Subject: Hand pipette for filling 96-well plates

We supply diagnostic laboratories. Their staff fill 96-well plates by hand, and one channel at a time is too slow and hurts the thumb. We want a manual twelve-channel pipette, adjustable from 20 to 200 µL, that serves a whole row in one stroke. We expect to sell 3,000 a year.

Wells and tip racks have a 9 mm pitch. The disposable 200 µL tips are fixed: bore 5.2 mm at the mouth, narrowing 0.07 mm per mm for 10 mm; collar 7 mm across at the rim and 6.4 mm at 9 mm below it.

Each channel must deliver within 1 µL at 20 µL and within 4 µL at 200 µL. The volume is set and read in 1 µL steps and must not shift in use. Customers weigh deliveries every year and must be able to readjust. The thumb should feel where the measured volume ends. Pressing on must then clear the tip with at least 30 µL of extra air.

For the hand: at most 10 N to the measured end, 30 N to clear, and 22 mm of thumb travel in all. A row of tips should go on with 100 N and come off with 30 N from the same hand, untouched. Left- and right-handed people must be able to set the row at any angle to the hand without changing the volume. Keep it under 260 mm long without tips, and under 400 g.

It must survive 45 N on the thumb button and 50 N upward on an end tip. If the thumb slips, nothing may fly off. It is wiped with 70% ethanol and autoclaved at 121 °C for 20 minutes; the volume setting unit may be taken off first, without tools.

We are a precision machining shop with a few small moulding presses. Two people assemble at a bench, and tooling must pay for itself in three years. The works cost should stay under €180.

## Design

**What the plate and the hand fix**

The row is 99 mm between end channels. Accuracy is hardest at 20 µL, where 1 µL is 5%. Two load cases matter: 50 N up on an end tip, which tries to tilt the head, and 45 N on the thumb button. All the drag of twelve seals comes out of one thumb's 10 N.

**Twelve pistons on one bar**

| Choice | Taken | Weighed against it |
|---|---|---|
| Piston | 4 mm: 12.57 µL/mm, 16 mm for 200 µL | 3 mm needs 28.3 mm, over the 22 mm limit. 5 mm needs a seal flange of about 7.1 mm, too wide for the 7 mm end of an M8 cone, and M8 leaves only 1 mm between threads at 9 mm pitch |
| Guide | one central rod in a 39 mm bore | bushes in the 6 mm bar, sliding on the posts |
| Seal | free lip, about 0.5 N on the piston | O-ring squeezed 10%, about 2.2 N |
| Tip ejector | the housing itself slides | inner stripper bar with push rods |

*Guide.* The rod is 3.99 js5 in a 4 H5 bore, so the play is at most 0.0175 mm. At the end channel that is 0.0175 / 39 × 49.5 = 0.022 mm, or 0.28 µL. The same play in 6 mm bushes gives 0.14 mm, or 1.8 µL, which fails at 20 µL. The rod is therefore ground and the neck's bore honed. At rest the bar meets the neck's end and stays 0.5 mm clear of the yoke, so the stop cannot tilt it.

*Seals.* With friction of 0.15, twelve lips drag 0.9 N and twelve O-rings 4.0 N. The return spring (0.7 mm wire, 0.15 N/mm) gives 5.2 N at rest and 7.6 N after 16 mm. The moving parts weigh about 1 N. Lips give 7.5 N at the thumb; O-rings would give 10.6 N, over the limit.

A spring clip under the bar holds all the pistons against one face, without end play, and lets them float sideways.

**Two stops and a counted screw**

The thumb pushes cap, dial and spindle, and the spindle stands in a cup on the rod. A nut on the spindle lands on a sprung stop ring: that is the measured end. The blow-out spring is preloaded to 11.8 N, so the force jumps from 7.5 to about 19 N and the thumb feels it. After 3 mm more, 37.7 µL of air, the ring's skirt lands on the neck at about 22 N.

An M5 × 0.8 thread moves 10.05 µL a turn, so ten slots in the dial are microlitres and two digit wheels count turns. A 0.5 mm pitch would need 29 turns of 6.3 µL, which no decimal counter reads. The extra 0.05 µL a turn adds up to 0.96 µL over 18 turns. We therefore calibrate near 20 µL, where the tolerance is tight, and let the difference fall at 200 µL.

The model has only ticks on the black drums; a white numeral 2 mm high must still be laser-marked on each tick. The numerals lie on their side, so with the button to the right the window reads hundreds, tens, units.

A sliding lock puts a tooth into the dial. For readjustment the cap lifts off and the top screw frees the dial from the spindle. The nut has three quarters of a turn to spare beyond each end of the range.

**Tips on, tips off**

Each cone follows the tip's taper and carries two O-rings. A 6 mm shoulder stops the tip 6.5 mm deep, where it squeezes them 22% and 14%. On a plain cone that filled the bore, tips hammered on to 7 mm would wedge at about 33 N each, and a whole row like that would have to be pulled off singly. The taper is therefore also 0.045 mm slimmer than the seated tip's bore, and the rings alone grip: an estimated 4.5 N, 54 N a row. Tips 0.05 mm tighter squeeze the rings 26% and 17%, which raises their grip to about 5.3 N, and still wedge lightly, with 2.9 N more each, 98 N a row.

To eject, a lever pushes the housing down 6 mm. The inner stripper bar would need its own rods and guides, and the housing would still have to be made, so the cost aim decides against it. The fingers press square on its arm, 50 mm from the pivot, and the fork works at 18.4 mm, a ratio of 2.7. The rings and the ejector springs need (54 + 11) / 2.7 = 24 N, but a row of tight tips, freed all at once, would take (98 + 11) / 2.7 = 40 N. The stripper's face is therefore bowed 0.5 mm, so the middle tips come free first. The rings, one pair of tapers and the ejector springs then need (63 + 6 + 11) / 2.7 = 29.6 N without friction in lever and guides, and nearer 27 N because the rings ease as the first tips slide. The stripper's slot, 6.3 mm wide, passes the shoulders and catches about 0.3 mm of the tip's 7 mm rim on each side.

**A head that turns under the hand**

The barrel is tight on the neck and sets the first stop. The handle only turns round the barrel, against an O-ring, so no thread moves with the row. The lever sits on a collar with 20 notches and can be put on either side of the hand.

The controller pulls out for the autoclave, so it could also fly out. Its 18 mm foot has to pass a brake O-ring whose bore is 17.5 mm. The ring drags over about 15 mm.

**Pieces, materials, processes**

| Pieces | Material | Process and what it asks |
|---|---|---|
| Carrier, piston bar, yoke | aluminium 6061 | milled from flat bar; each row of holes in one set-up |
| Tip cones, seal holders, rod head, stop ring, barrel | aluminium 6061 | turned, anodised; spanner squares on the cones and the barrel's key slot milled afterwards |
| Neck, volume nut, dial hub | brass | turned; neck nickel-plated with its bore masked |
| Pistons, rod, posts, spindle, pivot pin | stainless 303 | turned; pistons and rod ground |
| Piston clip | spring steel 301 | laser-cut, flat |
| Piston seals | silicone | moulded; no flash on the edge |
| Sleeve | aluminium 6063 | extruded, sawn, drilled; even 1.2 mm wall |
| Top and bottom caps | PP-GF30 | injection moulded |
| Stripper, handle halves, mouth ring, cap | PP | injection moulded; handle halves welded |
| Collar, lever | PPS-GF40 | injection moulded |
| Controller body, digit wheels, pinions, dial, lock | acetal | injection moulded; teeth along the pull; drums in a laser-marking grade, numerals marked afterwards |
| Springs | stainless 304, hard-drawn | coiled |

The tooling rule settles the sleeve. A 58 mm deep moulded shell needs a large tool and draft, while an extrusion needs a simple die and keeps its walls parallel. O-rings, screws, inserts, E-clips, the snap ring and the pinion pin are bought.

**Order of assembly**

1. Screw the ringed cones, with seals and holders, into the carrier; add the posts.
2. Clip the pistons to the bar, add the rod, oil the pistons and lower them into the seals.
3. Add yoke, ejector springs, caps, sleeve and stripper.
4. Fit collar and lever to the neck, and screw it over the rod into the yoke.
5. Add return spring, rod head, blow-out spring and stop ring.
6. Weld the handle round the barrel, and tighten the barrel through the handle's mouth with a blade key.
7. Plug in the controller, leak-test, weigh deliveries, calibrate, fit the cap.

**Check against the brief**

| Target | Verdict |
|---|---|
| 9 mm pitch, given tips | met; cones 9 mm apart, tips seated 6.5 mm deep |
| 1 µL at 20, 4 µL at 200 | to be tested by weighing; tilt takes 0.28 µL, the thread 0.96 µL at 200 |
| 1 µL steps, no shift | setting met, at 1.005 µL a slot; the play of the lock on its rail, its tooth in the slot and the nut in the body adds up to about 0.1 µL either way; reading waits for the numerals |
| Yearly readjustment | met, with 7.5 µL to spare beyond each end |
| 30 µL extra air | met, 37.7 µL |
| 10 N and 30 N at the thumb | worked at 7.5 and 22 N; to be tested |
| 22 mm travel | met, 19 mm |
| Tips on 100 N, off 30 N | worked at 54 and 24 N, and at 98 and 29.6 N, close to both limits, with tips 0.05 mm tighter; the shoulder stops tips that are hammered on; to be tested, and over either limit the cones' taper must be slimmer |
| Any angle, either hand | met; the head turns freely through 360°, the lever in 18° steps |
| 260 mm, 400 g | met at 231.5 mm; estimated 350 g, to be weighed |
| 45 N on the button | met; about 7 MPa where the hub bears on the spindle, and 45 N × 10 mm on the finger hook's 20 × 4 mm section gives about 8.4 MPa, where PP yields near 30 |
| 50 N on an end tip | not fully shown; 50 × 49.5 N mm gives 82 MPa in the neck's thread relief, and even soft brass yields above 120, but tightening adds tension there: work out a torque that keeps the sum below yield |
| Thumb slips | to be tested |
| Ethanol, 121 °C | materials chosen for it; the acetal controller comes out by hand; to be tested |
| €180 | not costed; served by the extruded sleeve, the housing as ejector, the laser-cut clip and repeated small parts; to be costed before release |
| Tooling back in three years, two assemblers | not shown; get quotes for the tools of 14 moulded plastic pieces, the seals and the sleeve, spread them over 9,000 pipettes, and time a trial assembly |

Weak spots, all still open. The model doesn't have the changes named here, such as the wider seal lip:
- If the seal lips behave as squeezed rubber and do not spread freely, the first stop could take 9.6 to 13 N. Measure the first mouldings. Over 10 N, the seal mould needs a thicker core pin for a wider lip, which must then pass the leak test.
- Only the rings seal the tips, so the seated tips must pass a leak test before release. The stripper catches only about 0.3 mm of a tip's rim on each side, so the ejection tests must show that no tip stays behind. If one does, slot and shoulders must be made narrower.
- The housing moves during ejection, so it must not be held. The buyer has yet to be asked whether the laboratories' staff can work that way. If not, the inner stripper bar is needed.

design.py (build123d, millimetres) builds the pieces and their assembly, and ends with product, the parts list, where each made piece names the folder of its shop programs. Its other words: bodies: what moves as one, the first standing still; joins: how the copies of a body hold; joints: a tree, each at 0 in the pose drawn; holds_by: the pair that keeps a setting, or hand, or load; flexible: thin and springy; stops: copies that meet at the end of a range; couples: gears, screws, belts and cables; followers: pushed along until they touch; springs: their two ends; order: each copy with the way it comes from, and how far; show: about six seconds of the product at work; stands: false if it is held, hung or bolted down; prop: only held or worked on; pushed: stays until it is moved on; bends: pressed aside as the other moves; yearly: how many are made in a year; spec: the ratings, loads, sizes and flows of such a product; tolerances: datums, sizes and fits that matter, by piece. Part 1 of 2:

FILE: design.py
"""12-channel adjustable pipette, 20 to 200 microlitres, set to 200 and locked."""
import math
from functools import cache

from build123d import *


# Heights (_Z) run along the pipette from the ends of the cones; x runs along their row.
CHANNELS, PITCH = 12, 9  # mates: pitch 9 of tip racks and 96-well plates
ROW = [PITCH * (i - (CHANNELS - 1) / 2) for i in range(CHANNELS)]
PISTON_D, SCREW_PITCH = 4, 0.8  # 10 microlitres a turn
STROKE, BLOW_OUT, TURNS = 20 * SCREW_PITCH, 3, 18
SETTING = TURNS * SCREW_PITCH
SPARE_TURN = 270  # degrees beyond each end of the range, for calibration
SPARE = SPARE_TURN / 360 * SCREW_PITCH
DRAFT = 0.6
SLOPE = math.tan(math.radians(DRAFT))

# Channels
CONE_END, CONE_TAPER, CONE_D, CONE_L, CONE_NOSE = 4.7, 0.07, 6, 39, 1.2  # mates: tip cone 200
CONE_RINGS, CONE_GROOVE_D, CONE_GROOVE_W, CONE_HOLE = (2.8, 4.7), 3.7, 1.1, 1.3
CONE_BORE, CONE_FLOOR, GLAND_D, GLAND_H, LIP_ROOM_D, LIP_ROOM_H = 4.3, 16, 6.2, 0.65, 5.5, 2.3
SQUARE_AF, SQUARE_Z, SQUARE_H = 4.5, 11.2, 3  # for a spanner, inside the stripper
SEAL_D, SEAL_FLANGE, SEAL_BORE, SEAL_LIP, SEAL_LIP_T, SEAL_EDGE = 6.1, 0.8, 3.7, 1.4, 0.55, 0.2  # as moulded, 50 Shore A: the piston, with PFPE oil, spreads the lip with 0.5 N
FINE_D, FINE_PITCH = 8, 0.75  # thread of cones and neck
HOLDER_D, HOLDER_BORE, HOLDER_H = 7.1, 4.1, 2.5
PISTON_Z, PISTON_HEAD, PISTON_NECK_D, PISTON_NECK_H = 35.5, 1.65, 2.6, 1.2

# Disposable tips, which the pipette only holds
TIP_BORE, TIP_SOCKET, TIP_RIM_D, TIP_COLLAR_D, TIP_COLLAR_H, TIP_L = 5.2, 10, 7, 6.4, 9, 51  # mates: tip 200
TIP_MOUTH, TIP_LEAD, TIP_WALL, TIP_END, TIP_HOLE = 5.5, 0.5, 0.45, 1, 0.5
TIP_SEAT, TIP_DROP = 6.5, 30  # pushed on with 4.5 N, a tip squeezes both O-rings and stops at the cone's shoulder, clear of the taper

# Frame and plunger
# Every thread is tightened on its shoulder; posts, rod and neck also take threadlocker. Cones, barrel and rod head undo for service.
FLAT_W, CARRIER_Z, CARRIER_H, CARRIER_TAP, PASS_D = 16, 33, 10, 7.3, 4.5
BAR_Z, BAR_H, BAR_L, POCKET_H = 65, 6, 106, 1.5
BAR_TOP = BAR_Z + BAR_H  # rests on the neck's end, clear of the yoke, so that its stop cannot tilt it
YOKE_Z, YOKE_L, YOKE_W, YOKE_H, YOKE_MIDDLE = BAR_TOP + 0.5, 62, 14.8, 9.5, 44
POST_D, POST_X, POST_Y, POST_PLAY, STUD_D, STUD_L = 4, 27, 5.1, 0.4, 3, 5
POST_Z = CARRIER_Z + CARRIER_H
POST_L, POST_SCREW, POST_TAP = YOKE_Z - POST_Z, 2.5, 5.5
POSTS = [(sx * POST_X, sy * POST_Y) for sx in (-1, 1) for sy in (-1, 1)]
TOMMY_D, TOMMY_IN = 1.5, 1.8  # cross holes by which posts and rod are tightened, clear of their guides
CLIP_T, CLIP_TIP, CLIP_ROOT, CLIP_SLOT, CLIP_GAP, CLIP_HOLE = 0.2, -2.5, 3, 2.8, 3, 2.2
CLIP_SCREWS = [(x, 5.5) for x in (-45, -36, -18, 0, 18, 36, 45)]  # one beside every finger
GUIDE_D, GUIDE_LEAD, ROD_PLAY, ROD_L = 4, 0.3, 0.01, 75.5  # the ground rod runs oiled in a honed bore, which keeps the piston bar square
ROD_D = GUIDE_D - ROD_PLAY
HEAD_Z, HEAD_D, HEAD_H, SPIGOT_D, SPIGOT_H = BAR_TOP + ROD_L, 9, 12, 7.2, 6.8
CUP_FLOOR, CUP_D, SOCKET_AF, SOCKET_H = 7.8, 7, 3, 1.8
VENT_D, VENT_Z = 1, CUP_FLOOR - SOCKET_H  # lets the air out of the cup as the spindle enters
NECK_Z, NECK_D, NECK_FLANGE_D, NECK_TOP = YOKE_Z + YOKE_H, 10, 18, 110
NECK_RING_Z, NECK_FLANGE_Z, SPANNER_X, SPANNER_D, SPANNER_H = 96, 101, 5.5, 2, 3
BARREL_Z, BARREL_TOP, BARREL_D, BARREL_THREAD, BARREL_TAP = 102.5, 157, 20, 16, 10
LIP_H, LIP_BORE, SPRING_BORE, KEY_SLOT_W, KEY_SLOT_H = 3, 13.1, 15, 3, 1.8
RIB_Z, RIB_D, RIB_W, SWIVEL_RING_Z, SWIVEL_GROOVE_D, SWIVEL_GROOVE_W = 106, 18, 1.8, 150.5, 17.8, 2
STOP_D, STOP_BORE, STOP_FLANGE_D, STOP_FLANGE, STOP_HOLE, STOP_WEB, SKIRT_D = 12.9, 9.5, 14.7, 1.5, 7.5, 1, 11.4
STOP_Z = BARREL_TOP - LIP_H - STOP_FLANGE

# Housing, which is also the ejector
SLEEVE_L, SLEEVE_W, SLEEVE_WALL, SLEEVE_Z, SLEEVE_H = 114, 20, 1.2, 27, 58
TOP_Z, TOP_H, BOTTOM_H, CAP_WALL, CAP_EDGE = SLEEVE_Z + SLEEVE_H, 4, 6, 2, 2.5
END_X = (SLEEVE_L - SLEEVE_W) / 2
SCREW_IN, SCREW_HEAD, SCREW_D, SCREW_L = 3, 3.8, 2, 4
LUG_X, LUG_H, LUG_D, INSERT_D, INSERT_L = 52.7, 5.7, SLEEVE_W - 2 * SLEEVE_WALL - 0.2, 3, 2.5
STRIPPER_Z, STRIPPER_BOW, STRIPPER_W, STRIPPER_SLOT, STRIPPER_DRAFT = 8, 0.5, 8.8, 6.3, 2  # the slot passes the cones' shoulders, and is narrower than a tip's rim
WEB_IN, WEB_T = 2.5, 1.2  # webs tie the stripper's walls between the cones
TONGUES, TONGUE_W, TONGUE_Y, TONGUE_T, BARB, CURB = (-27, 27), 8, 4.3, 0.9, 0.4, 5.5  # the stripper pulls off with 20 N
SPRING_X, SPRING_POCKET_D, SPRING_Z = 15, 8.5, NECK_Z - 8
EJECT = TOP_Z + TOP_H - CAP_WALL - NECK_Z  # until the top cap lies on the yoke, past the lower O-rings
TIP_PUSH = EJECT - (STRIPPER_Z - TIP_SEAT)

# Springs: wire, outside, active coils, free length, fitted length
RETURN_SPRING = (0.7, 9, 24, 77, HEAD_Z + SPIGOT_H - NECK_TOP)
BLOW_OUT_SPRING = (1.1, 14.2, 8, 59, STOP_Z - NECK_TOP)
EJECTOR_SPRING = (0.6, 8, 7, 26, TOP_Z + TOP_H - CAP_WALL - SPRING_Z)

# Collar and lever; the lever points to -x before the collar is turned, and has its full stroke all round the handle.
COLLAR_Z, COLLAR_H, COLLAR_D, COLLAR_WALL, COLLAR_STEP, CEILING, HUB_D = 89.5, 9, 24, 2, 2, 95.4, 15
HUB_Z = NECK_FLANGE_Z - 0.2
DETENTS, DETENT_R, DETENT_W, DETENT_H, DETENT_FLANK = 20, 10.1, 1.6, 0.7, 55  # the ejector springs press the collar's notches onto the handle's two ridges
COLLAR_DROP, RECESS_D = DETENT_H + 0.2, 12.4  # room over and round the snap ring
PIVOT_X, PIVOT_Z, PIVOT_D, SWING, SWIVEL = -12, 93, 2, 19.5, -72
IDLE_SWING = 4.5  # before the stripper meets the tips
EARS_W, EARS_H, PIVOT_L, PIVOT_GROOVE, PIVOT_CLIP_T = 18, 6.7, 21, 1.5, 0.4
PIVOT_CLIPS = [side * (EARS_W / 2 + 0.35) for side in (-1, 1)]
LEVER_T, LEVER_W, ELBOW_X, ELBOW_R, LEVER_LEAN, LEVER_ARM = 4.5, 11, -21, 12.5, 11, 42
TOE_X, TOE_R, FORK_IN, FORK_OUT, FLARE_X = 6.4, 1.5, 5.6, 8.2, -6.5

# Handle; its own heights run from its foot. It turns on the barrel, so the head can stand at any angle.
HANDLE_Z, HANDLE_R, HANDLE_EGG, HANDLE_WALL = COLLAR_Z + COLLAR_H, 12.2, 21, 2
BACK_X, BACK_Z, BACK_R, BACK_ROUND = 19, 50, 220, 14
CREST_X, CREST_Z, CREST_R, CROWN_R = -13, 106.6, 60, 150
HOOK = [  # sections: x and z of the upper face, lean, thickness, half width
    (-1, 105.25, -6, 12, 11.4), (-7, 106.2, -3, 8.2, 11.1), (-13, 106.5, 0, 5.2, 10.6), (-18, 105.8, 15, 4.2, 10), (-22.5, 103.9, 30, 3.8, 9.5),
    (-26.4, 100.9, 45, 3.6, 8.9), (-29.2, 97.5, 57, 3.4, 8.1), (-30.7, 95, 64, 3.2, 7), (-31.2, 93.5, 67, 2.8, 5.5), (-31, 92.4, 68, 1.4, 3.5)]
HANDLE_BORE, GUIDE_RIB_X, GUIDE_RIB_T, PEG_Z, PEG_D, BLOCK_Z = 18.25, 5.5, 1.4, 179, 2.5, 192.3
DOWELS, HOOK_DOWEL, DOWEL_D = [(13.3, 38), (13.3, 64)], (-21.5, 102.3), 1.8
SEAM_H, MELT = 1.2, 0.2  # shear joint: tongues and dowels are this much too wide, and melt in
BRAKE_Z, BRAKE_GROOVE_D, BRAKE_GROOVE_W = 194.5, 20.5, 1.8  # an O-ring that stops the controller if the thumb slips off
MOUTH_Z, MOUTH_D = 196.6, 20.5
RING_TAB_X, RING_TAB_W, RING_TAB_H = 11.5, 3, 1.5

# Volume controller: its spindle stands in the rod head, and its nut is the stop that lands on the stop ring
BODY_Z, BODY_H, BODY_D = 177.5, 48.5, 17.2
BODY_TOP = BODY_Z + BODY_H
FOOT_D, FOOT_H = 18, 15.5  # runs free under the brake ring, and is pulled through it to come out
WINDOW_Z, WINDOW_H, WINDOW_W = 210, 12.5, 4.4
FLOOR_Z, FLOOR_H, CHAMBER_D, KEYWAY_W, KEYWAY_Y = 209.4, 2, 8.9, 2.7, 7.3
WHEEL_PITCH, WHEEL_H, DRUM_D, WHEEL_ROOT_D, TOOTH_W, LAYER, CARRY, NOTCH_W, DIGITS = 4.4, 4.3, 8.5, 7.1, 0.55, 0.8, 1.3, 1.1, 10
PINION_Y, PINION_D, PINION_ROOT_D, PINION_PIN, PINION_PIN_L = 5.6, 3.8, 2.5, 1, 18
PINION_Z, PINION_HUB_H, BAND = FLOOR_Z + 2.3, 1.3, WHEEL_H - LAYER - 0.1
PINION_PIN_Z = BODY_TOP - PINION_PIN_L  # the dial keeps the pin in its blind hole
SPINDLE_D, JOURNAL_D, PLUG_D, PLUG_GROOVE, PLUG_RING = 5, 4, 6.6, 5.3, 1.55
NUT_AF, NUT_BORE, NUT_THREAD, E_CLIP_T = 9, 6.8, 7, 0.6
NUT_Z, E_CLIP_Z = BARREL_TOP + BLOW_OUT + STROKE, FLOOR_Z - FLOOR_H - 0.2 - E_CLIP_T
NUT_TOP, SPINDLE_Z, SPINDLE_TOP = E_CLIP_Z - SPARE, HEAD_Z + CUP_FLOOR, BODY_TOP - 0.5
SHOULDER_Z = NUT_TOP - NUT_THREAD - SETTING - SPARE
DIAL_Z, DIAL_SEAT = FLOOR_Z + 2 * WHEEL_PITCH, BODY_TOP + 0.05
DIAL_D, DIAL_ROOT_D, DIAL_H, DIAL_UNDER, DIAL_SLOT, LEAD_IN = 15.2, 11.4, 3, 0.8, 2.2, 0.7
DIAL_HUB_D, DIAL_HUB_H, DIAL_HUB_SEAT, DIAL_WELL = 6.5, 4, 2.5, 5.4  # the top screw clamps brass on steel
DIAL_HUB_Z = SPINDLE_TOP - DIAL_HUB_SEAT
BUTTON_D, BUTTON_H, BUTTON_DOME, BUTTON_WALL = 18, 4, 1.5, 1.4
BEADS, BEAD = (54, 162, 270), 0.2  # under three of the dial's teeth; a nail in the lock's recess lifts the cap
LOCK_Z, LOCK_H, LOCK_TRAVEL, LOCK_X = 212, 12, 2.2, 4.5
RAIL_X, RAIL_Y, RAIL_FOOT, RAIL_LAND, CLICK_Z, CLICK_H, CLICK_R, CLICK_W, CLICK_PITCH = 5.6, 4.7, 3.6, 0.5, 218, 0.4, 0.6, 2.2, 3

ON = (Align.CENTER, Align.CENTER, Align.MIN)
UNDER = (Align.CENTER, Align.CENTER, Align.MAX)


def turned(profile):
    """A solid of revolution about z from (diameter, height) corners."""
    with BuildPart() as part:
        with BuildSketch(Plane.XZ):
            Polygon(*[(d / 2, z) for d, z in profile], align=None)
        revolve()
    return part.part


def groove(z, width, floor, outside):
    """The corners of a groove whose middle is at z, upward."""
    return [(outside, z - width / 2), (floor, z - width / 2), (floor, z + width / 2), (outside, z + width / 2)]


def drill_point(d):
    return d / 2 / math.tan(math.radians(59))


def cone_d(z):
    return CONE_END + CONE_TAPER * z


def stud(z, way):
    """An M3 stud with its relief, from the shoulder at z outward."""
    return [(2.3, z), (2.3, z + way), (STUD_D, z + way), (STUD_D, z + way * (STUD_L - 0.35)), (2.3, z + way * STUD_L)]


def make_tip_cone():
    outside = [(CONE_END, 0), *[p for z in CONE_RINGS for p in groove(z, CONE_GROOVE_W, CONE_GROOVE_D, 0)], (0, TIP_SEAT), (CONE_D, TIP_SEAT)]
    outside = [(d or cone_d(z), z) for d, z in outside] + [(CONE_D, CARRIER_Z), (FINE_D - 1, CARRIER_Z), (FINE_D, CARRIER_Z + 0.5), (FINE_D, CONE_L - 0.5), (FINE_D - 1, CONE_L)]
    inside = [(GLAND_D, CONE_L), (GLAND_D, CONE_L - GLAND_H), (LIP_ROOM_D, CONE_L - GLAND_H), (LIP_ROOM_D, CONE_L - LIP_ROOM_H), (CONE_BORE, CONE_L - LIP_ROOM_H),
              (CONE_BORE, CONE_FLOOR), (CONE_HOLE, CONE_FLOOR - drill_point(CONE_BORE - CONE_HOLE)), (CONE_HOLE, 0)]
    with BuildPart() as cone:
        add(turned(outside + inside))
        fillet(cone.faces().sort_by(Axis.Z)[0].outer_wire().edges(), CONE_NOSE)
        with BuildSketch(Plane.XY.offset(SQUARE_Z)):
            Circle(CONE_D)
            Rectangle(SQUARE_AF, SQUARE_AF, mode=Mode.SUBTRACT)
        extrude(amount=SQUARE_H, mode=Mode.SUBTRACT)
    return cone.part


def make_piston_seal():
    """A flange that the cone clamps against the holder, and a free lip whose edge follows the piston."""
    root, end = CONE_BORE - 0.1, SEAL_BORE + 2 * SEAL_EDGE
    return turned([(CONE_BORE, SEAL_FLANGE), (root, 0), (end, SEAL_EDGE - SEAL_LIP), (SEAL_BORE, -SEAL_LIP), (end + 2 * SEAL_LIP_T - 0.05, -SEAL_LIP),
                   (root + 2 * SEAL_LIP_T, 0), (SEAL_D, 0), (SEAL_D, SEAL_FLANGE)])


def make_seal_holder():
    with BuildPart() as holder:
        Cylinder(HOLDER_D / 2, HOLDER_H, align=ON)
        Hole(HOLDER_BORE / 2)
    return holder.part


PISTON_L = BAR_Z + POCKET_H - PISTON_Z
PISTON_NECK_Z = PISTON_L - PISTON_HEAD - PISTON_NECK_H / 2


def make_piston():
    return turned([(0, 0), (PISTON_D - 0.6, 0), (PISTON_D, 0.8), *groove(PISTON_NECK_Z, PISTON_NECK_H, PISTON_NECK_D, PISTON_D), (PISTON_D, PISTON_L), (0, PISTON_L)])


def make_carrier():
    with BuildPart() as carrier:
        with BuildSketch():
            SlotCenterToCenter(2 * END_X, FLAT_W)
        extrude(amount=CARRIER_H)
        with Locations(*[(x, 0) for x in ROW]):
            Cylinder(FINE_D / 2, CARRIER_TAP, align=ON, mode=Mode.SUBTRACT)
            Cylinder((FINE_D - FINE_PITCH) / 2, CONE_L + HOLDER_H - CARRIER_Z, align=ON, mode=Mode.SUBTRACT)
            Hole(PASS_D / 2)
        with Locations(*POSTS):
            Hole(STUD_D / 2)
    return carrier.part


def make_piston_bar():
    with BuildPart() as bar:
        with BuildSketch():
            SlotCenterToCenter(2 * END_X, FLAT_W)
            Rectangle(BAR_L, FLAT_W, mode=Mode.INTERSECT)
        extrude(amount=BAR_H)
        with Locations(*[(x, 0) for x in ROW]):
            Cylinder(PASS_D / 2, POCKET_H, align=ON, mode=Mode.SUBTRACT)
        with Locations(*POSTS):
            Hole((POST_D + POST_PLAY) / 2)
        with Locations(*CLIP_SCREWS):
            Hole(SCREW_D / 2)
        Hole(STUD_D / 2)
    return bar.part


def make_piston_clip():
    """A comb whose forked fingers press the pistons' heads against the bar."""
    with BuildPart() as clip:
        with BuildSketch():
            with Locations((0, CLIP_TIP)):
                Rectangle(BAR_L - 1, 7.5 - CLIP_TIP, align=(Align.CENTER, Align.MIN))
                with Locations(*[(x, 0) for x in ROW]):
                    SlotCenterToCenter(-2 * CLIP_TIP, CLIP_SLOT, rotation=90, mode=Mode.SUBTRACT)
                with Locations(*[(x + PITCH / 2, 0) for x in ROW[:-1] if abs(x + PITCH / 2) != POST_X]):
                    SlotOverall(2 * (CLIP_ROOT - CLIP_TIP), CLIP_GAP, rotation=90, mode=Mode.SUBTRACT)
            with Locations(*[(x, y + 3) for x, y in POSTS if y > 0]):
                SlotCenterToCenter(6, PASS_D, rotation=90, mode=Mode.SUBTRACT)
            with Locations(*CLIP_SCREWS):
                Circle(CLIP_HOLE / 2, mode=Mode.SUBTRACT)
            SlotCenterToCenter(2 * END_X, FLAT_W, mode=Mode.INTERSECT)
        extrude(amount=CLIP_T)
    return clip.part


def tapped(top, d, pitch, depth):
    """The corners of a blind tapped hole, from its mouth down to the axis."""
    floor = top - depth - 3 * pitch
    return [(d, top), (d, top - depth), (d - pitch, top - depth), (d - pitch, floor), (0, floor - drill_point(d - pitch))]


def cross_drilled(profile, z):
    with BuildPart() as part:
        add(turned(profile))
        with Locations((0, 0, z)):
            Cylinder(TOMMY_D / 2, 2 * POST_D, rotation=(90, 0, 0), mode=Mode.SUBTRACT)
    return part.part


def make_post():
    return cross_drilled([(0, -STUD_L), *stud(0, -1)[::-1], (POST_D, 0), (POST_D, POST_L), *tapped(POST_L, POST_SCREW, 0.45, POST_TAP)], TOMMY_IN)


def make_yoke():
    with BuildPart() as yoke:
        Box(YOKE_L, YOKE_W, BAR_H, align=ON)
        Box(YOKE_MIDDLE, YOKE_W, YOKE_H, align=ON)
        Hole(FINE_D / 2)
        with Locations(*POSTS):
            Hole((POST_SCREW + 0.2) / 2)
        with Locations((-SPRING_X, 0, YOKE_H), (SPRING_X, 0, YOKE_H)):
            Hole(SPRING_POCKET_D / 2, NECK_Z - SPRING_Z)
    return yoke.part


def make_rod():
    return cross_drilled([(0, -STUD_L), *stud(0, -1)[::-1], (ROD_D, 0), (ROD_D, ROD_L), *stud(ROD_L, 1), (0, ROD_L + STUD_L)], ROD_L - TOMMY_IN)


CUP = [(CUP_D + 0.7, HEAD_H), (CUP_D, HEAD_H - 0.8), (CUP_D, CUP_FLOOR)]


def make_rod_head():
    """A cup on the return spring for the spindle and its O-ring, with a socket for the 3 mm key in its floor."""
    with BuildPart() as head:
        add(turned([(STUD_D, 0), (SPIGOT_D, 0), (SPIGOT_D, SPIGOT_H), (HEAD_D, SPIGOT_H), (HEAD_D, HEAD_H), *CUP, (STUD_D, CUP_FLOOR)]))
        with BuildSketch(Plane.XY.offset(CUP_FLOOR)):
            RegularPolygon(SOCKET_AF / 2, 6, major_radius=False)
        extrude(amount=-SOCKET_H, mode=Mode.SUBTRACT)
        with Locations((0, 0, VENT_Z)):
            Cylinder(VENT_D / 2, HEAD_D, rotation=(90, 0, 0), mode=Mode.SUBTRACT)
    return head.part


def make_neck():
    """Joins yoke and barrel, guides the rod inside and the housing outside; its lower end stops the piston bar."""
    outside = [(FINE_D - 1, BAR_TOP), (FINE_D, BAR_TOP + 0.5), (FINE_D, NECK_Z - 1.2), (FINE_D - 1, NECK_Z - 1.2), (FINE_D - 1, NECK_Z), (NECK_D, NECK_Z),
               (NECK_D, NECK_FLANGE_Z), (NECK_FLANGE_D, NECK_FLANGE_Z), (NECK_FLANGE_D, BARREL_Z),
               (BARREL_THREAD - 1.4, BARREL_Z), (BARREL_THREAD - 1.4, BARREL_Z + 1.6), (BARREL_THREAD, BARREL_Z + 1.6), (BARREL_THREAD, NECK_TOP - 0.7), (BARREL_THREAD - 1.4, NECK_TOP)]
    with BuildPart() as neck:
        add(turned([(d, z - NECK_Z) for d, z in [(GUIDE_D, BAR_TOP + GUIDE_LEAD), (GUIDE_D + 2 * GUIDE_LEAD, BAR_TOP), *outside, (GUIDE_D, NECK_TOP)]]))
        with Locations((0, 0, NECK_RING_Z - NECK_Z)):
            Torus(NECK_D / 2 + 0.1, 0.5, mode=Mode.SUBTRACT)  # seat of the snap ring DIN 7993 A10
        with Locations((-SPANNER_X, 0, NECK_TOP - NECK_Z), (SPANNER_X, 0, NECK_TOP - NECK_Z)):
            Hole(SPANNER_D / 2, SPANNER_H)  # for a pin spanner
    return neck.part


def make_stop_ring():
    """The nut meets its top at the first stop; its skirt guides the return spring and meets the neck at the second."""
    foot, top = NECK_TOP + BLOW_OUT - STOP_Z, BARREL_TOP + BLOW_OUT - STOP_Z
    return turned([(STOP_BORE, foot + 0.4), (STOP_BORE + 0.8, foot), (SKIRT_D, foot), (SKIRT_D, 0), (STOP_FLANGE_D, 0), (STOP_FLANGE_D, STOP_FLANGE), (STOP_D, STOP_FLANGE), (STOP_D, top),
                   (STOP_HOLE, top), (STOP_HOLE, top - STOP_WEB), (STOP_BORE, top - STOP_WEB)])


def make_barrel():
    """Its lip sets the first stop. A blade key, through the handle's mouth, tightens it on the neck's flange."""
    outside = [(BARREL_D, BARREL_Z), *groove(RIB_Z, RIB_W, RIB_D, BARREL_D), *groove(SWIVEL_RING_Z, SWIVEL_GROOVE_W, SWIVEL_GROOVE_D, BARREL_D), (BARREL_D, BARREL_TOP)]
    inside = [(LIP_BORE, BARREL_TOP), (LIP_BORE, BARREL_TOP - LIP_H), (SPRING_BORE, BARREL_TOP - LIP_H),
              (SPRING_BORE, BARREL_Z + BARREL_TAP), (BARREL_THREAD, BARREL_Z + BARREL_TAP), (BARREL_THREAD, BARREL_Z)]
    with BuildPart() as barrel:
        add(turned([(d, z - BARREL_Z) for d, z in outside + inside]))
        with Locations((0, 0, BARREL_TOP - BARREL_Z)):
            Box(2 * BARREL_D, KEY_SLOT_W, KEY_SLOT_H, align=UNDER, mode=Mode.SUBTRACT)
    return barrel.part


def make_spring(wire, outside, coils, free, fitted):
    return turned([(outside - 2 * wire, 0), (outside, 0), (outside, fitted), (outside - 2 * wire, fitted)])


def end_planes(*heights):
    """Planes on the two round ends of the sleeve, looking outward."""
    return [Plane((side * SLEEVE_L / 2, 0, z), z_dir=(side, 0, 0)) for z in heights for side in (-1, 1)]


def make_sleeve():
    with BuildPart() as sleeve:
        with BuildSketch():
            SlotOverall(SLEEVE_L, SLEEVE_W)
            offset(amount=-SLEEVE_WALL, mode=Mode.SUBTRACT)
        extrude(amount=SLEEVE_H)
        with Locations(*end_planes(SCREW_IN, SLEEVE_H - SCREW_IN)):
            CounterSinkHole((SCREW_D + 0.2) / 2, SCREW_HEAD / 2, 3, 90)
    return sleeve.part


def cap_outside(height, wall=0):
    with BuildPart() as cap:
        with BuildSketch():
            SlotCenterToCenter(2 * END_X, SLEEVE_W - 2 * wall)
        extrude(amount=height - wall, taper=1)
        fillet(cap.faces().sort_by(Axis.Z)[-1].edges(), max(CAP_EDGE - wall, 0.5))
    return cap.part


def end_cap(height):
    """A lid above z = 0, with a screw lug at each end that reaches down into the sleeve."""
    with BuildPart() as cap:
        add(cap_outside(height))
        add(cap_outside(height, CAP_WALL), mode=Mode.SUBTRACT)
        with BuildSketch(Plane.XY.offset(height - CAP_WALL)):
            SlotCenterToCenter(2 * END_X, LUG_D)
            Rectangle(2 * LUG_X, SLEEVE_W, mode=Mode.SUBTRACT)
            Rectangle(SLEEVE_L, 10, mode=Mode.INTERSECT)
        extrude(amount=-(height - CAP_WALL + LUG_H), taper=DRAFT)
        with Locations(*end_planes(-SCREW_IN)):
            Hole(INSERT_D / 2, 5)
    return cap.part


def make_top_cap():
    under = TOP_H - CAP_WALL
    with BuildPart() as cap:
        add(end_cap(TOP_H))
        with Locations((-SPRING_X, 0, under), (SPRING_X, 0, under)):
            add(turned([(4, 0), (6.4, 0), (6, -2), (4.2, -2)]))  # spring seats
        add(turned([(0, under), (NECK_D + 0.25, under), (NECK_D + 0.2, TOP_H), (0, TOP_H)]), mode=Mode.SUBTRACT)
    return cap.part


def make_bottom_cap():
    """It comes off by its two screws, and lets the cones out for new seals."""
    with BuildPart() as cap:
        add(end_cap(BOTTOM_H))
        with BuildSketch(Plane.XY.offset(BOTTOM_H - CAP_WALL)):  # curbs for the stripper's barbs
            with Locations(*[(x, side * (TONGUE_Y + 0.7)) for x in TONGUES for side in (-1, 1)]):
                Rectangle(TONGUE_W, 1.3)
        extrude(amount=CAP_WALL - CURB, taper=DRAFT)
        with BuildSketch(Plane.XY.offset(BOTTOM_H)):
            SlotCenterToCenter(2 * ROW[-1], CONE_D + 0.3)
            with Locations(*[(x, 0) for x in TONGUES]):
                Rectangle(TONGUE_W + 0.2, 2 * TONGUE_Y + 0.1)
        extrude(amount=-CAP_WALL, mode=Mode.SUBTRACT)
    return cap.part


STRIPPER_H = SLEEVE_Z - BOTTOM_H - STRIPPER_Z


def stripper_room():
    """The cones' pockets, between the webs."""
    with BuildPart() as room:
        with BuildSketch(Plane.XY.offset(WEB_IN)):
            SlotCenterToCenter(2 * ROW[-1], STRIPPER_SLOT)
        extrude(amount=STRIPPER_H - WEB_IN, taper=-2 * DRAFT)
        with BuildSketch(Plane.XY.offset(WEB_IN)):
            with Locations(*[(x + PITCH / 2, 0) for x in ROW[:-1]]):
                Rectangle(WEB_T, STRIPPER_W)
        extrude(amount=STRIPPER_H - WEB_IN, taper=DRAFT, mode=Mode.SUBTRACT)
    return room.part


def make_stripper():
    hook, inner = STRIPPER_H + CURB - 0.05, TONGUE_Y - TONGUE_T
    with BuildPart() as stripper:
        with BuildSketch():
            SlotCenterToCenter(2 * ROW[-1], STRIPPER_W)
        extrude(amount=STRIPPER_H, taper=-STRIPPER_DRAFT)
        add(stripper_room(), mode=Mode.SUBTRACT)
        with BuildSketch(Plane.XY.offset(WEB_IN)):
            SlotCenterToCenter(2 * ROW[-1], STRIPPER_SLOT)
        extrude(amount=-WEB_IN, taper=-DRAFT, mode=Mode.SUBTRACT)
        with BuildSketch(*[Plane.YZ.offset(x) for x in TONGUES]):
            Polygon((inner, STRIPPER_H), (TONGUE_Y, STRIPPER_H), (TONGUE_Y, hook), (TONGUE_Y + BARB, hook + BARB), (TONGUE_Y + BARB, hook + 0.7), (TONGUE_Y - 0.2, hook + 2), (inner + 0.1, hook + 2), align=None)
            mirror(about=Plane.YZ)
        extrude(amount=TONGUE_W / 2, both=True)
        with BuildSketch(Plane.XZ):  # the bowed end meets the middle tips first
            with BuildLine():
                bow = ThreePointArc((-55, STRIPPER_BOW), (0, 0), (55, STRIPPER_BOW))
                Polyline(bow @ 1, (55, -1), (-55, -1), bow @ 0)
            make_face()
        extrude(amount=STRIPPER_W, both=True, mode=Mode.SUBTRACT)
    return stripper.part


def lever_gap():
    with BuildPart() as gap:
        with BuildSketch():
            with Locations((-COLLAR_D / 2, 0)):
                Rectangle(9.4, LEVER_W + 0.45)
        extrude(amount=EARS_H, taper=DRAFT)
    return gap.part


def detent(play):
    """A ridge under z = 0, along y on the -y side; with play, its notch."""
    root, height = (DETENT_W + play) / 2, DETENT_H + play
    tip = root - height / math.tan(math.radians(DETENT_FLANK))
    with BuildPart() as ridge:
        with BuildSketch(Plane.XZ.offset(DETENT_R)):
            Polygon((-root, 0.5), (-root, 0), (-tip, -height), (tip, -height), (root, 0), (root, 0.5), align=None)
        extrude(amount=0.9 + 2.5 * play, both=True)
    return ridge.part


def make_collar():
    ceiling, hub, pivot = CEILING - COLLAR_Z, HUB_Z - COLLAR_Z, PIVOT_Z - COLLAR_Z
    skirt, seat = COLLAR_D - 2 * COLLAR_WALL, NECK_RING_Z + 0.4 + COLLAR_DROP - COLLAR_Z
    with BuildPart() as collar:
        with BuildSketch(Plane.XY.offset(COLLAR_STEP)) as ears:
            with Locations((PIVOT_X + 1.5, 0)):
                RectangleRounded(8.4, EARS_W, 1)
            Circle(skirt / 2 + 0.5, mode=Mode.SUBTRACT)
        extrude(amount=EARS_H - COLLAR_STEP, taper=DRAFT)
        extrude(ears.sketch, amount=-1.2, taper=DRAFT)
        add(turned([(skirt, 0), (COLLAR_D - 1.9, 0), (COLLAR_D - 1.8, COLLAR_STEP), (COLLAR_D, COLLAR_STEP), (COLLAR_D - 0.2, COLLAR_H), (HUB_D, COLLAR_H), (HUB_D - 0.1, hub), (NECK_D + 0.15, hub),
                    (NECK_D + 0.15, seat), (RECESS_D, seat), (RECESS_D, ceiling), (skirt - 0.1, ceiling)]))
        add(lever_gap(), mode=Mode.SUBTRACT)
        with Locations((PIVOT_X, 0, pivot)):
            Cylinder((PIVOT_D + 0.1) / 2, COLLAR_D, rotation=(90, 0, 0), mode=Mode.SUBTRACT)
        with Locations((0, 0, COLLAR_H)), PolarLocations(0, DETENTS):
            add(detent(0.1), mode=Mode.SUBTRACT)
    return collar.part


def crotch(height=10):
    with BuildPart() as room:
        with BuildSketch(Plane.XY.offset(-5)):
            with Locations((4 - PIVOT_X, 0)):
                SlotCenterToCenter(8, 2 * FORK_IN)
        extrude(amount=height, taper=-DRAFT)
    return room.part


def make_lever():
    """About its pivot: the arm rises on the -x side, the fork straddles the neck on the other."""
    toe = (TOE_X - PIVOT_X, TOP_Z + TOP_H + TOE_R - PIVOT_Z - FORK_IN * SLOPE)
    top, neck = CEILING - PIVOT_Z + FORK_IN * SLOPE, -PIVOT_X
    with BuildPart() as arm:
        with BuildSketch(Plane.XZ):
            with BuildLine() as path:
                foot = Line((0, 0), (ELBOW_X - PIVOT_X, 0))
                elbow = JernArc(foot @ 1, foot % 1, ELBOW_R, LEVER_LEAN - 90)
                Line(elbow @ 1, elbow @ 1 + elbow % 1 * LEVER_ARM)
            make_face(path.wire().offset_2d(LEVER_T / 2).edges())
        extrude(amount=LEVER_W / 2, taper=DRAFT)
        fillet(arm.faces().sort_by(Axis.Y)[0].edges(), 1.2)
    with BuildPart() as lever:
        with BuildSketch(Plane.XZ):
            with Locations(toe):
                Circle(TOE_R)
            Polygon((0, -LEVER_T / 2 + 0.1), (toe[0] - 0.2, toe[1] - TOE_R + 0.05), (toe[0] + 1, toe[1]), (toe[0] - 1, top), (toe[0] - 5, top), (0, LEVER_T / 2 - 0.1), align=None)
        extrude(amount=FORK_OUT, taper=DRAFT)
        with BuildSketch():
            Polygon((0, 0), (0, -3), (neck + FLARE_X, -LEVER_W / 2), (neck + FLARE_X + 3, -FORK_OUT), (neck + 5, -FORK_OUT), (toe[0] + TOE_R, -FORK_IN), (toe[0] + TOE_R, 0), align=None)
        extrude(amount=5, both=True, mode=Mode.INTERSECT)
        add(arm)
        mirror(about=Plane.XZ)
        add(crotch(), mode=Mode.SUBTRACT)
        Cylinder((PIVOT_D + 0.1) / 2, 2 * LEVER_W, rotation=(90, 0, 0), mode=Mode.SUBTRACT)
    return lever.part


def make_pivot_pin():
    grooves = [p for z in PIVOT_CLIPS for p in groove(z, PIVOT_CLIP_T + 0.05, PIVOT_GROOVE, PIVOT_D)]
    return turned([(0, -PIVOT_L / 2), (PIVOT_D, -PIVOT_L / 2), *grooves, (PIVOT_D, PIVOT_L / 2), (0, PIVOT_L / 2)])


def sky(rise=0):
    """What lies above the handle's crowned top."""
    axis = Axis((CREST_X, 0, CREST_Z - CREST_R), (0, 1, 0))
    with BuildPart() as part:
        with BuildSketch(Plane.YZ.offset(CREST_X)):
            with BuildLine():
                crown = CenterArc((0, CREST_Z + rise - CROWN_R), CROWN_R, 84, 12)
                Polyline(crown @ 1, crown @ 1 + (0, 20), crown @ 0 + (0, 20), crown @ 0)
            make_face()
        revolve(axis=axis, revolution_arc=45)
    return part.part.rotate(axis, -5)


@cache
def grip(wall):
    """The egg-shaped grip with its bellied back, a wall's thickness inside the skin."""
    with BuildPart() as part:
        with BuildSketch():
            with BuildLine():
                CenterArc((0, 0), HANDLE_R - wall, 90, 180)
                EllipticalCenterArc((0, 0), HANDLE_EGG - wall, HANDLE_R - wall, start_angle=-90, arc_size=180)
            make_face()
        extrude(amount=CREST_Z + 2)
        with BuildSketch(Plane.XY.offset(BACK_Z)):
            with BuildLine():
                back = CenterArc((BACK_X - BACK_ROUND, 0), BACK_ROUND - wall, -75, 150)
                Polyline(back @ 1, (30, (back @ 1).Y), (30, (back @ 0).Y), back @ 0)
            make_face()
        axis = Axis((BACK_X - BACK_R, 0, BACK_Z), (0, 1, 0))
        add(revolve(axis=axis, revolution_arc=40, mode=Mode.PRIVATE).rotate(axis, -20), mode=Mode.SUBTRACT)
    return part.part


def hook():
    with BuildPart() as part:
        for x, z, lean, thick, half in HOOK:
            with BuildSketch(Plane((x, 0, z), x_dir=(0, 1, 0), z_dir=(math.cos(math.radians(lean)), 0, math.sin(math.radians(lean))))) as section:
                sag = half**2 / CROWN_R / 2 * min(thick / 3, 1)
                with BuildLine():
                    upper = ThreePointArc((-half, -sag), (0, 0), (half, -sag))
                    lower = ThreePointArc((half, sag - thick), (0, -thick), (-half, sag - thick))
                    Line(upper @ 1, lower @ 0)
                    Line(lower @ 1, upper @ 0)
                make_face()
                fillet(section.vertices().group_by(Axis.Y)[0], 0.42 * (thick - 2 * sag))
                fillet(section.vertices().group_by(Axis.Y)[-1], min(0.42 * (thick - 2 * sag), 1.3))
        loft()
    return part.part


def slab(z0, z1, depth=HANDLE_R + 1):
    """What lies between two heights of the handle in front of the parting, with draft."""
    with BuildPart() as part:
        with BuildSketch(Plane.XZ):
            with Locations((0, (z0 + z1) / 2)):
                Rectangle(80, z1 - z0)
        extrude(amount=depth, taper=DRAFT)
    return part.part


def handle_bore():
    """Room for the neck's flange, the barrel, the controller with its brake ring, and the mouth ring with its tab."""
    journal = groove((RIB_Z + BARREL_TOP) / 2 + 1.5, BARREL_TOP - RIB_Z - 1, BARREL_D + 0.2, HANDLE_BORE)
    mouth = [(HANDLE_BORE, MOUTH_Z), (MOUTH_D + 0.05, MOUTH_Z), (MOUTH_D + 0.05, MOUTH_Z + 11), (0, MOUTH_Z + 11)]
    with BuildPart() as bore:
        add(turned([(0, -1), (HANDLE_BORE, -1), *[(d, z - HANDLE_Z) for d, z in journal + groove(BRAKE_Z, BRAKE_GROOVE_W, BRAKE_GROOVE_D, HANDLE_BORE) + mouth]]))
        with Locations((RING_TAB_X / 2, 0, MOUTH_Z - HANDLE_Z)):
            Box(RING_TAB_X + 0.2, RING_TAB_W + 0.1, RING_TAB_H + 0.1, align=ON)
        with BuildSketch(Plane.XZ):  # cores out the hook's root
            with Locations((CREST_X + 2, CREST_Z - 2.8)):
                SlotOverall(12, 1.6)
        extrude(amount=8, both=True, taper=DRAFT)
    return bore.part


@cache
def handle_half():
    """The front half without its seam. One rib holds the barrel lengthwise, the other bears on its O-ring, and two long ones guide the controller."""
    rib, ring, guide, block = (z - HANDLE_Z for z in (RIB_Z, SWIVEL_RING_Z, BARREL_TOP + 1, BLOCK_Z))
    with BuildPart() as guides:
        with Locations((-GUIDE_RIB_X, 0, guide), (GUIDE_RIB_X, 0, guide)):
            Box(GUIDE_RIB_T, 3 * HANDLE_R, block, align=ON)
    with BuildPart() as half:
        add(grip(0))
        add(sky(), mode=Mode.SUBTRACT)
        fillet(half.faces().sort_by(Axis.Z)[-1].edges(), 1.3)
        fillet(half.faces().sort_by(Axis.Z)[0].edges(), 1)
        add(hook())
        add(slab(0.01, 120), mode=Mode.INTERSECT)
        for z0, z1 in ((HANDLE_WALL, rib - 0.7), (rib + 0.7, ring - 1.3), (ring + 1.3, block)):
            add((grip(HANDLE_WALL) & slab(z0, z1)) - guides.part, mode=Mode.SUBTRACT)
        add(handle_bore(), mode=Mode.SUBTRACT)
        with BuildSketch(Plane.XZ.offset(KEYWAY_Y + 0.3)):  # the peg keys the controller
            with Locations((0, PEG_Z - HANDLE_Z)):
                Circle(PEG_D / 2)
        extrude(amount=HANDLE_R - HANDLE_WALL / 2 - KEYWAY_Y - 0.3)
        with BuildSketch(Plane.XZ):
            with Locations(*DOWELS):
                Circle(DOWEL_D + 0.2)
        add(extrude(amount=HANDLE_R, taper=-DRAFT, mode=Mode.PRIVATE) & grip(HANDLE_WALL / 2))
        add(detent(0))
    return half.part


def seam(melt, depth, inner):
    """Tongues along both edges of the grip, and dowels, behind the parting."""
    with BuildPart() as part:
        with BuildSketch(Plane.XZ):
            with Locations((BACK_X - BACK_R, BACK_Z)):
                Circle(BACK_R - HANDLE_WALL / 2 + melt)
                Circle(BACK_R - inner, mode=Mode.SUBTRACT)
            with Locations((inner - HANDLE_R, BACK_Z)):
                Rectangle(inner - HANDLE_WALL / 2 + melt, CREST_Z, align=(Align.MAX, Align.CENTER))
            with Locations((0, HANDLE_WALL + 1)):
                Rectangle(3 * BACK_X, BLOCK_Z - HANDLE_Z - HANDLE_WALL - 2, align=(Align.CENTER, Align.MIN), mode=Mode.INTERSECT)
            with Locations(*DOWELS, HOOK_DOWEL):
                Circle((DOWEL_D + melt) / 2)
        extrude(amount=-depth)
    return part.part


def make_handle_front():
    with BuildPart() as front:
        add(handle_half())
        add(seam(MELT, SEAM_H, HANDLE_WALL))
    return front.part


def make_handle_back():
    with BuildPart() as back:
        add(mirror(handle_half(), Plane.XZ, mode=Mode.PRIVATE))
        add(seam(0, SEAM_H + 0.3, HANDLE_WALL + 0.3), mode=Mode.SUBTRACT)
    return back.part


def make_mouth_ring():
    with BuildPart() as ring:
        add(turned([(HANDLE_BORE + 0.2, 0), (MOUTH_D, 0), (MOUTH_D - 0.2, 10), (HANDLE_BORE, 10)]))
        with Locations((RING_TAB_X, 0, 0)):
            Box(2, RING_TAB_W, RING_TAB_H, align=(Align.MAX, Align.CENTER, Align.MIN))
        add(Pos(0, 0, HANDLE_Z - MOUTH_Z) * sky(0.4), mode=Mode.SUBTRACT)
    return ring.part


def rail(play):
    """The section of the lock's room, beyond the dovetail rail of the body."""
    side = [(RAIL_X + play, RAIL_Y + play), (RAIL_X - RAIL_LAND - 0.4 * play, RAIL_Y + play), (LOCK_X + play, RAIL_FOOT + 3.5 * play), (LOCK_X - 0.2 + play, 10), (10, 10)]
    return Polygon(*side, *[(x, -y) for x, y in side[::-1]], align=None, mode=Mode.PRIVATE)


def body_rooms():
    """The counter's chamber above the floor and the nut's hexagon below it."""
    floor, ledge = FLOOR_Z - BODY_Z, PINION_Z - BODY_Z
    with BuildPart() as chamber:
        with BuildSketch(Plane.XY.offset(floor)):
            Circle(CHAMBER_D / 2)
        extrude(amount=BODY_H - floor, taper=-DRAFT)
        with BuildSketch(Plane.XY.offset(ledge)):
            with Locations((0, PINION_Y - 1)):
                SlotCenterToCenter(2, PINION_D + 0.2, rotation=90)
        extrude(amount=BODY_H - ledge, taper=-DRAFT)
        with Locations((0, 0, floor)):
            Cylinder((JOURNAL_D + 0.1) / 2, FLOOR_H, align=UNDER)
        with Locations((0, PINION_Y, ledge)):
            Cylinder(PINION_PIN / 2, PINION_Z - PINION_PIN_Z, align=UNDER)
    with BuildPart() as hexagon:
        with BuildSketch(Plane.XY.offset(floor - FLOOR_H)):
            RegularPolygon((NUT_AF + 0.1) / 2, 6, major_radius=False)
        extrude(amount=FLOOR_H - floor, taper=-DRAFT)
        with Locations(*[(x, side * (NUT_AF / 2 + 0.55), 0) for x in (-1.9, 1.9) for side in (-1, 1)]):
            Cylinder(0.5, floor - FLOOR_H, align=ON, mode=Mode.SUBTRACT)  # four straight ribs keep the nut's play small at every volume
    return chamber.part, hexagon.part


def make_controller_body():
    with BuildPart() as body:
        add(turned([(0, 0), (FOOT_D - 1, 0), (FOOT_D, 1), (FOOT_D, FOOT_H), (BODY_D, FOOT_H + 1), (BODY_D, BODY_H), (0, BODY_H)]))
        add(body_rooms(), mode=Mode.SUBTRACT)
        with BuildSketch(Plane.XZ.offset(2.5)):
            with Locations((0, WINDOW_Z - BODY_Z + WINDOW_H / 2)):
                RectangleRounded(WINDOW_W - 1.2, WINDOW_H - 0.4, 0.4)
        extrude(amount=7, taper=-6, mode=Mode.SUBTRACT)
        with BuildSketch(Plane.XZ.offset(KEYWAY_Y), Plane.XZ.offset(-KEYWAY_Y - 2)):  # two keyways: it fits either way round
            SlotCenterToCenter(2 * (PEG_Z - BARREL_TOP + 0.5), KEYWAY_W, rotation=90)
        extrude(amount=2, mode=Mode.SUBTRACT)
        with BuildSketch(Plane.XY.offset(LOCK_Z - LOCK_TRAVEL - BODY_Z)):
            add(rail(0))
        extrude(amount=BODY_H, mode=Mode.SUBTRACT)
        with Locations(*[(RAIL_X + CLICK_H - CLICK_R, 0, CLICK_Z + side * CLICK_PITCH / 2 - LOCK_TRAVEL / 2 - BODY_Z) for side in (-1, 1)]):
            Cylinder(CLICK_R, CLICK_W, rotation=(90, 0, 0))  # both sides of the lock's ring click over a ridge
    return body.part


def make_lock():
    stop, tooth, outside = DIAL_SEAT + DIAL_UNDER - LOCK_Z, DIAL_SLOT / 2 - 0.1, BODY_D - 0.1
    with BuildPart() as lock:
        with BuildSketch():
            add(rail(0.1))
            Rectangle(2 * BODY_D, 13.4, mode=Mode.INTERSECT)
        extrude(amount=LOCK_H)
        add(turned([(0, 0), (outside - 0.7, 0), (outside, 0.6), (outside, LOCK_H), (0, LOCK_H)]), mode=Mode.INTERSECT)
        with Locations((BODY_D / 2 + 3.3, 0, 1.5), (BODY_D / 2 + 3.3, 0, 8)):
            Cylinder(4, BODY_D, rotation=(90, 0, 0), mode=Mode.SUBTRACT)  # thumb scallops
        with BuildSketch(Plane.YZ.offset(RAIL_X + 0.3)):  # the pointed tooth on its stop
            Polygon((0, LOCK_H), (3, LOCK_H), (2.4, stop - 1), (2.4, stop), (tooth, stop), (tooth, stop + 2 - LEAD_IN), (0.15, stop + 2), (0, stop + 2), align=None)
            mirror(about=Plane.YZ)
        extrude(amount=1)
        with Locations((RAIL_X, 0, 0)):
            Box(2 * CLICK_H + 0.1, CLICK_W + 0.4, 2 * (CLICK_Z + 3.5 - LOCK_Z), mode=Mode.SUBTRACT)
        with Locations((RAIL_X, 0, CLICK_Z - LOCK_Z)):
            Cylinder(2.1, 1.7, rotation=(0, 90, 0), mode=Mode.SUBTRACT)  # seat of the click ring
    return lock.part


def teeth(count, tip_d, start=0, span=360):
    """Round-topped teeth, as in clockwork."""
    with BuildSketch() as sketch:
        with PolarLocations(tip_d / 2 - 0.5, count, start, span):
            SlotOverall(1, TOOTH_W)
    return sketch.sketch


def drum():
    """A counter drum with its ticks; below it the two teeth, and in its lower edge the notch, that carry to the next wheel."""
    step = 360 / DIGITS
    with BuildPart() as part:
        with BuildSketch(Plane.XY.offset(CARRY)):
            Circle(DRUM_D / 2)
            with PolarLocations(DRUM_D / 2 + 0.1, DIGITS, 90):
                Circle(0.25, mode=Mode.SUBTRACT)
        extrude(amount=BAND - CARRY)
        with BuildSketch(Plane.XY.offset(CARRY)):
            with PolarLocations(DRUM_D / 2, 1, 90 - step / 2):
                Polygon((-0.7, -0.3), (0.1, -NOTCH_W / 2), (0.1, NOTCH_W / 2), (-0.7, 0.3), align=None)
        extrude(amount=CARRY, mode=Mode.SUBTRACT)
        with BuildSketch():
            Circle(WHEEL_ROOT_D / 2)
            add(teeth(2, DRUM_D, 90 - 3 * step / 4, step))
        extrude(amount=CARRY)
    return part.part


def make_digit_wheel():
    with BuildPart() as wheel:
        add(drum())
        with BuildSketch(Plane.XY.offset(BAND)):
            Circle(WHEEL_ROOT_D / 2)
            add(teeth(2 * DIGITS, DRUM_D, 90 / DIGITS))
        extrude(amount=LAYER)
        Cylinder(3, WHEEL_H, align=ON)
        Hole((JOURNAL_D + 0.1) / 2)
    return wheel.part


def make_carry_pinion():
    """Eight teeth; every other one runs on upward and rides on the drum between carries."""
    with BuildPart() as pinion:
        Cylinder(PINION_ROOT_D / 2, WHEEL_H, align=ON)
        with BuildSketch(Plane.XY.offset(PINION_HUB_H)):
            add(teeth(8, PINION_D))
        extrude(amount=LAYER + CARRY - 0.3)
        with BuildSketch(Plane.XY.offset(PINION_HUB_H)):
            add(teeth(4, PINION_D, 45))
        extrude(amount=WHEEL_H - PINION_HUB_H)
        Hole((PINION_PIN + 0.06) / 2)
    return pinion.part


def dial_lead_ins():
    """Funnels under the dial's slots, up which the lock's tooth turns the dial to the nearest microlitre."""
    under, inner, outer = DIAL_SEAT + DIAL_UNDER - DIAL_Z, DIAL_ROOT_D / 2 - 0.5, DIAL_D / 2 - 0.5
    flare = math.tan(math.radians(180 / DIGITS - 1.5))
    with BuildPart() as funnel:
        for z, near, far in ((under, inner * flare, outer * flare), (under + LEAD_IN, DIAL_SLOT / 2, DIAL_SLOT / 2)):
            with BuildSketch(Plane.XY.offset(z)):
                Polygon((inner, -near), (outer, -far), (outer, far), (inner, near), align=None)
        loft(ruled=True)
        Cylinder(outer - 0.05, 2 * under, align=ON, mode=Mode.INTERSECT)
    return [Rot(0, 0, k * 360 / DIGITS) * funnel.part for k in range(DIGITS)]

def make_dial():
    """The units drum, with the toothed wheel that the lock holds and the cap turns; it is moulded round its hub."""
    seat, hub = DIAL_SEAT - DIAL_Z, DIAL_HUB_Z - DIAL_Z
    with BuildPart() as dial:
        with BuildSketch(Plane.XY.offset(seat + DIAL_UNDER)):
            Circle(DIAL_D / 2)
            with PolarLocations(DIAL_D / 2, DIGITS):
                Rectangle(DIAL_D - DIAL_ROOT_D + 0.4, DIAL_SLOT, mode=Mode.SUBTRACT)
        extrude(amount=DIAL_H - DIAL_UNDER)
        add(dial_lead_ins(), mode=Mode.SUBTRACT)
        with Locations((0, 0, seat)):
            Cylinder(DIAL_ROOT_D / 2, DIAL_H, align=ON)
        with Locations((0, 0, BAND)):
            Cone(DRUM_D / 2, DRUM_D / 2 + 0.06, seat - BAND, align=ON)
        add(drum())
        add(turned([(0, 0), (JOURNAL_D + 0.25, 0), (JOURNAL_D + 0.1, hub), (DIAL_HUB_D, hub), (DIAL_HUB_D, hub + DIAL_HUB_H), (DIAL_WELL, hub + DIAL_HUB_H), (DIAL_WELL + 0.1, seat + DIAL_H), (0, seat + DIAL_H)]), mode=Mode.SUBTRACT)
    return dial.part


def make_dial_hub():
    """Knurled outside. Half a turn of the top screw frees it from the spindle, for calibration."""
    return turned([(JOURNAL_D + 0.05, 0), (DIAL_HUB_D, 0), (DIAL_HUB_D, DIAL_HUB_H), (POST_SCREW + 0.2, DIAL_HUB_H), (POST_SCREW + 0.2, DIAL_HUB_SEAT), (JOURNAL_D + 0.05, DIAL_HUB_SEAT)])


def make_cap():
    inside, ramp = DIAL_D / 2 + 0.05, BEAD / math.tan(math.radians(30))
    with BuildPart() as bead:
        with BuildSketch(Plane.XZ):
            Polygon((inside + 0.1, 0.1), (inside, 0.1), (inside - BEAD, DIAL_UNDER + 0.08 - ramp), (inside, DIAL_UNDER + 0.08), (inside + 0.1, DIAL_UNDER + 0.08), align=None)
        revolve(revolution_arc=14)
    with BuildPart() as cap:
        with BuildSketch(Plane.XZ) as section:
            with BuildLine():
                rim = Polyline((inside, DIAL_H), (inside, 0), (BUTTON_D / 2, 0), (BUTTON_D / 2 - 0.1, BUTTON_H))
                dome = TangentArc((0, BUTTON_H + BUTTON_DOME), rim @ 1, tangent=(1, 0))
                Polyline(dome @ 0, (0, BUTTON_H + BUTTON_DOME - BUTTON_WALL), (inside - 1, DIAL_H + 0.3), (inside - 1, DIAL_H), rim @ 0)
            make_face()
            fillet(section.vertices().sort_by_distance((BUTTON_D / 2, BUTTON_H))[0], 0.8)
        revolve()
        add([Rot(0, 0, angle - 7) * bead.part for angle in BEADS])
        with Locations((0, 0, DIAL_H)), PolarLocations(inside, DIGITS // 2):
            Box(1.1, DIAL_SLOT - 0.1, DIAL_H - DIAL_UNDER - 0.2, align=UNDER)  # keys, outside the lock's tooth
    return cap.part


def make_spindle():
    """From its plug end, whose socket takes the 3 mm key for calibration."""
    shoulder, clip, top = SHOULDER_Z - SPINDLE_Z, E_CLIP_Z - SPINDLE_Z, SPINDLE_TOP - SPINDLE_Z
    with BuildPart() as spindle:
        add(turned([(0, 0), (PLUG_D - 0.8, 0), (PLUG_D, 0.4), *groove(PLUG_RING, 1.3, PLUG_GROOVE, PLUG_D), (PLUG_D, shoulder),
                    (JOURNAL_D, shoulder), (JOURNAL_D, shoulder + 1.3), (SPINDLE_D, shoulder + 1.3), (SPINDLE_D, clip - 1.5), (JOURNAL_D, clip - 1),
                    *groove(clip + 0.325, 0.65, 3.2, JOURNAL_D), (JOURNAL_D, top), *tapped(top, POST_SCREW, 0.45, POST_TAP)]))
        with BuildSketch():
            RegularPolygon(SOCKET_AF / 2, 6, major_radius=False)
        extrude(amount=SOCKET_H, mode=Mode.SUBTRACT)
        add(turned([(0, 0), (SOCKET_AF, 0), (SOCKET_AF, SOCKET_H + 0.3), (0, SOCKET_H + 0.3 + drill_point(SOCKET_AF))]), mode=Mode.SUBTRACT)
    return spindle.part


def make_nut():
    length = NUT_TOP - NUT_Z
    with BuildPart() as nut:
        with BuildSketch():
            RegularPolygon(NUT_AF / 2, 6, major_radius=False)
        extrude(amount=length)
        add(turned([(0, 0), (NUT_BORE, 0), (NUT_BORE, length - NUT_THREAD), (SPINDLE_D, length - NUT_THREAD), (SPINDLE_D, length), (0, length)]), mode=Mode.SUBTRACT)
    return nut.part


# Standard parts
def make_o_ring(bore, cord):
    return Torus((bore + cord) / 2, cord / 2)


def make_pin(d, length):
    return turned([(0, 0), (0.8 * d, 0), (d, d / 10), (d, length - d / 10), (0.8 * d, length), (0, length)])


def make_screw(d, length, head, socket=0):
    with BuildPart() as screw:
        add(turned([(0, -length), (0.76 * d, -length), (d, 0.12 * d - length), *head, (0, head[-1][1])]))
        with BuildSketch(Plane.XY.offset(head[-1][1])):
            if socket:
                RegularPolygon(socket / 2, 6, major_radius=False)
            else:
                Rectangle(d, 0.45)
                Rectangle(0.45, d)
        extrude(amount=-0.35 * d, mode=Mode.SUBTRACT)
    return screw.part
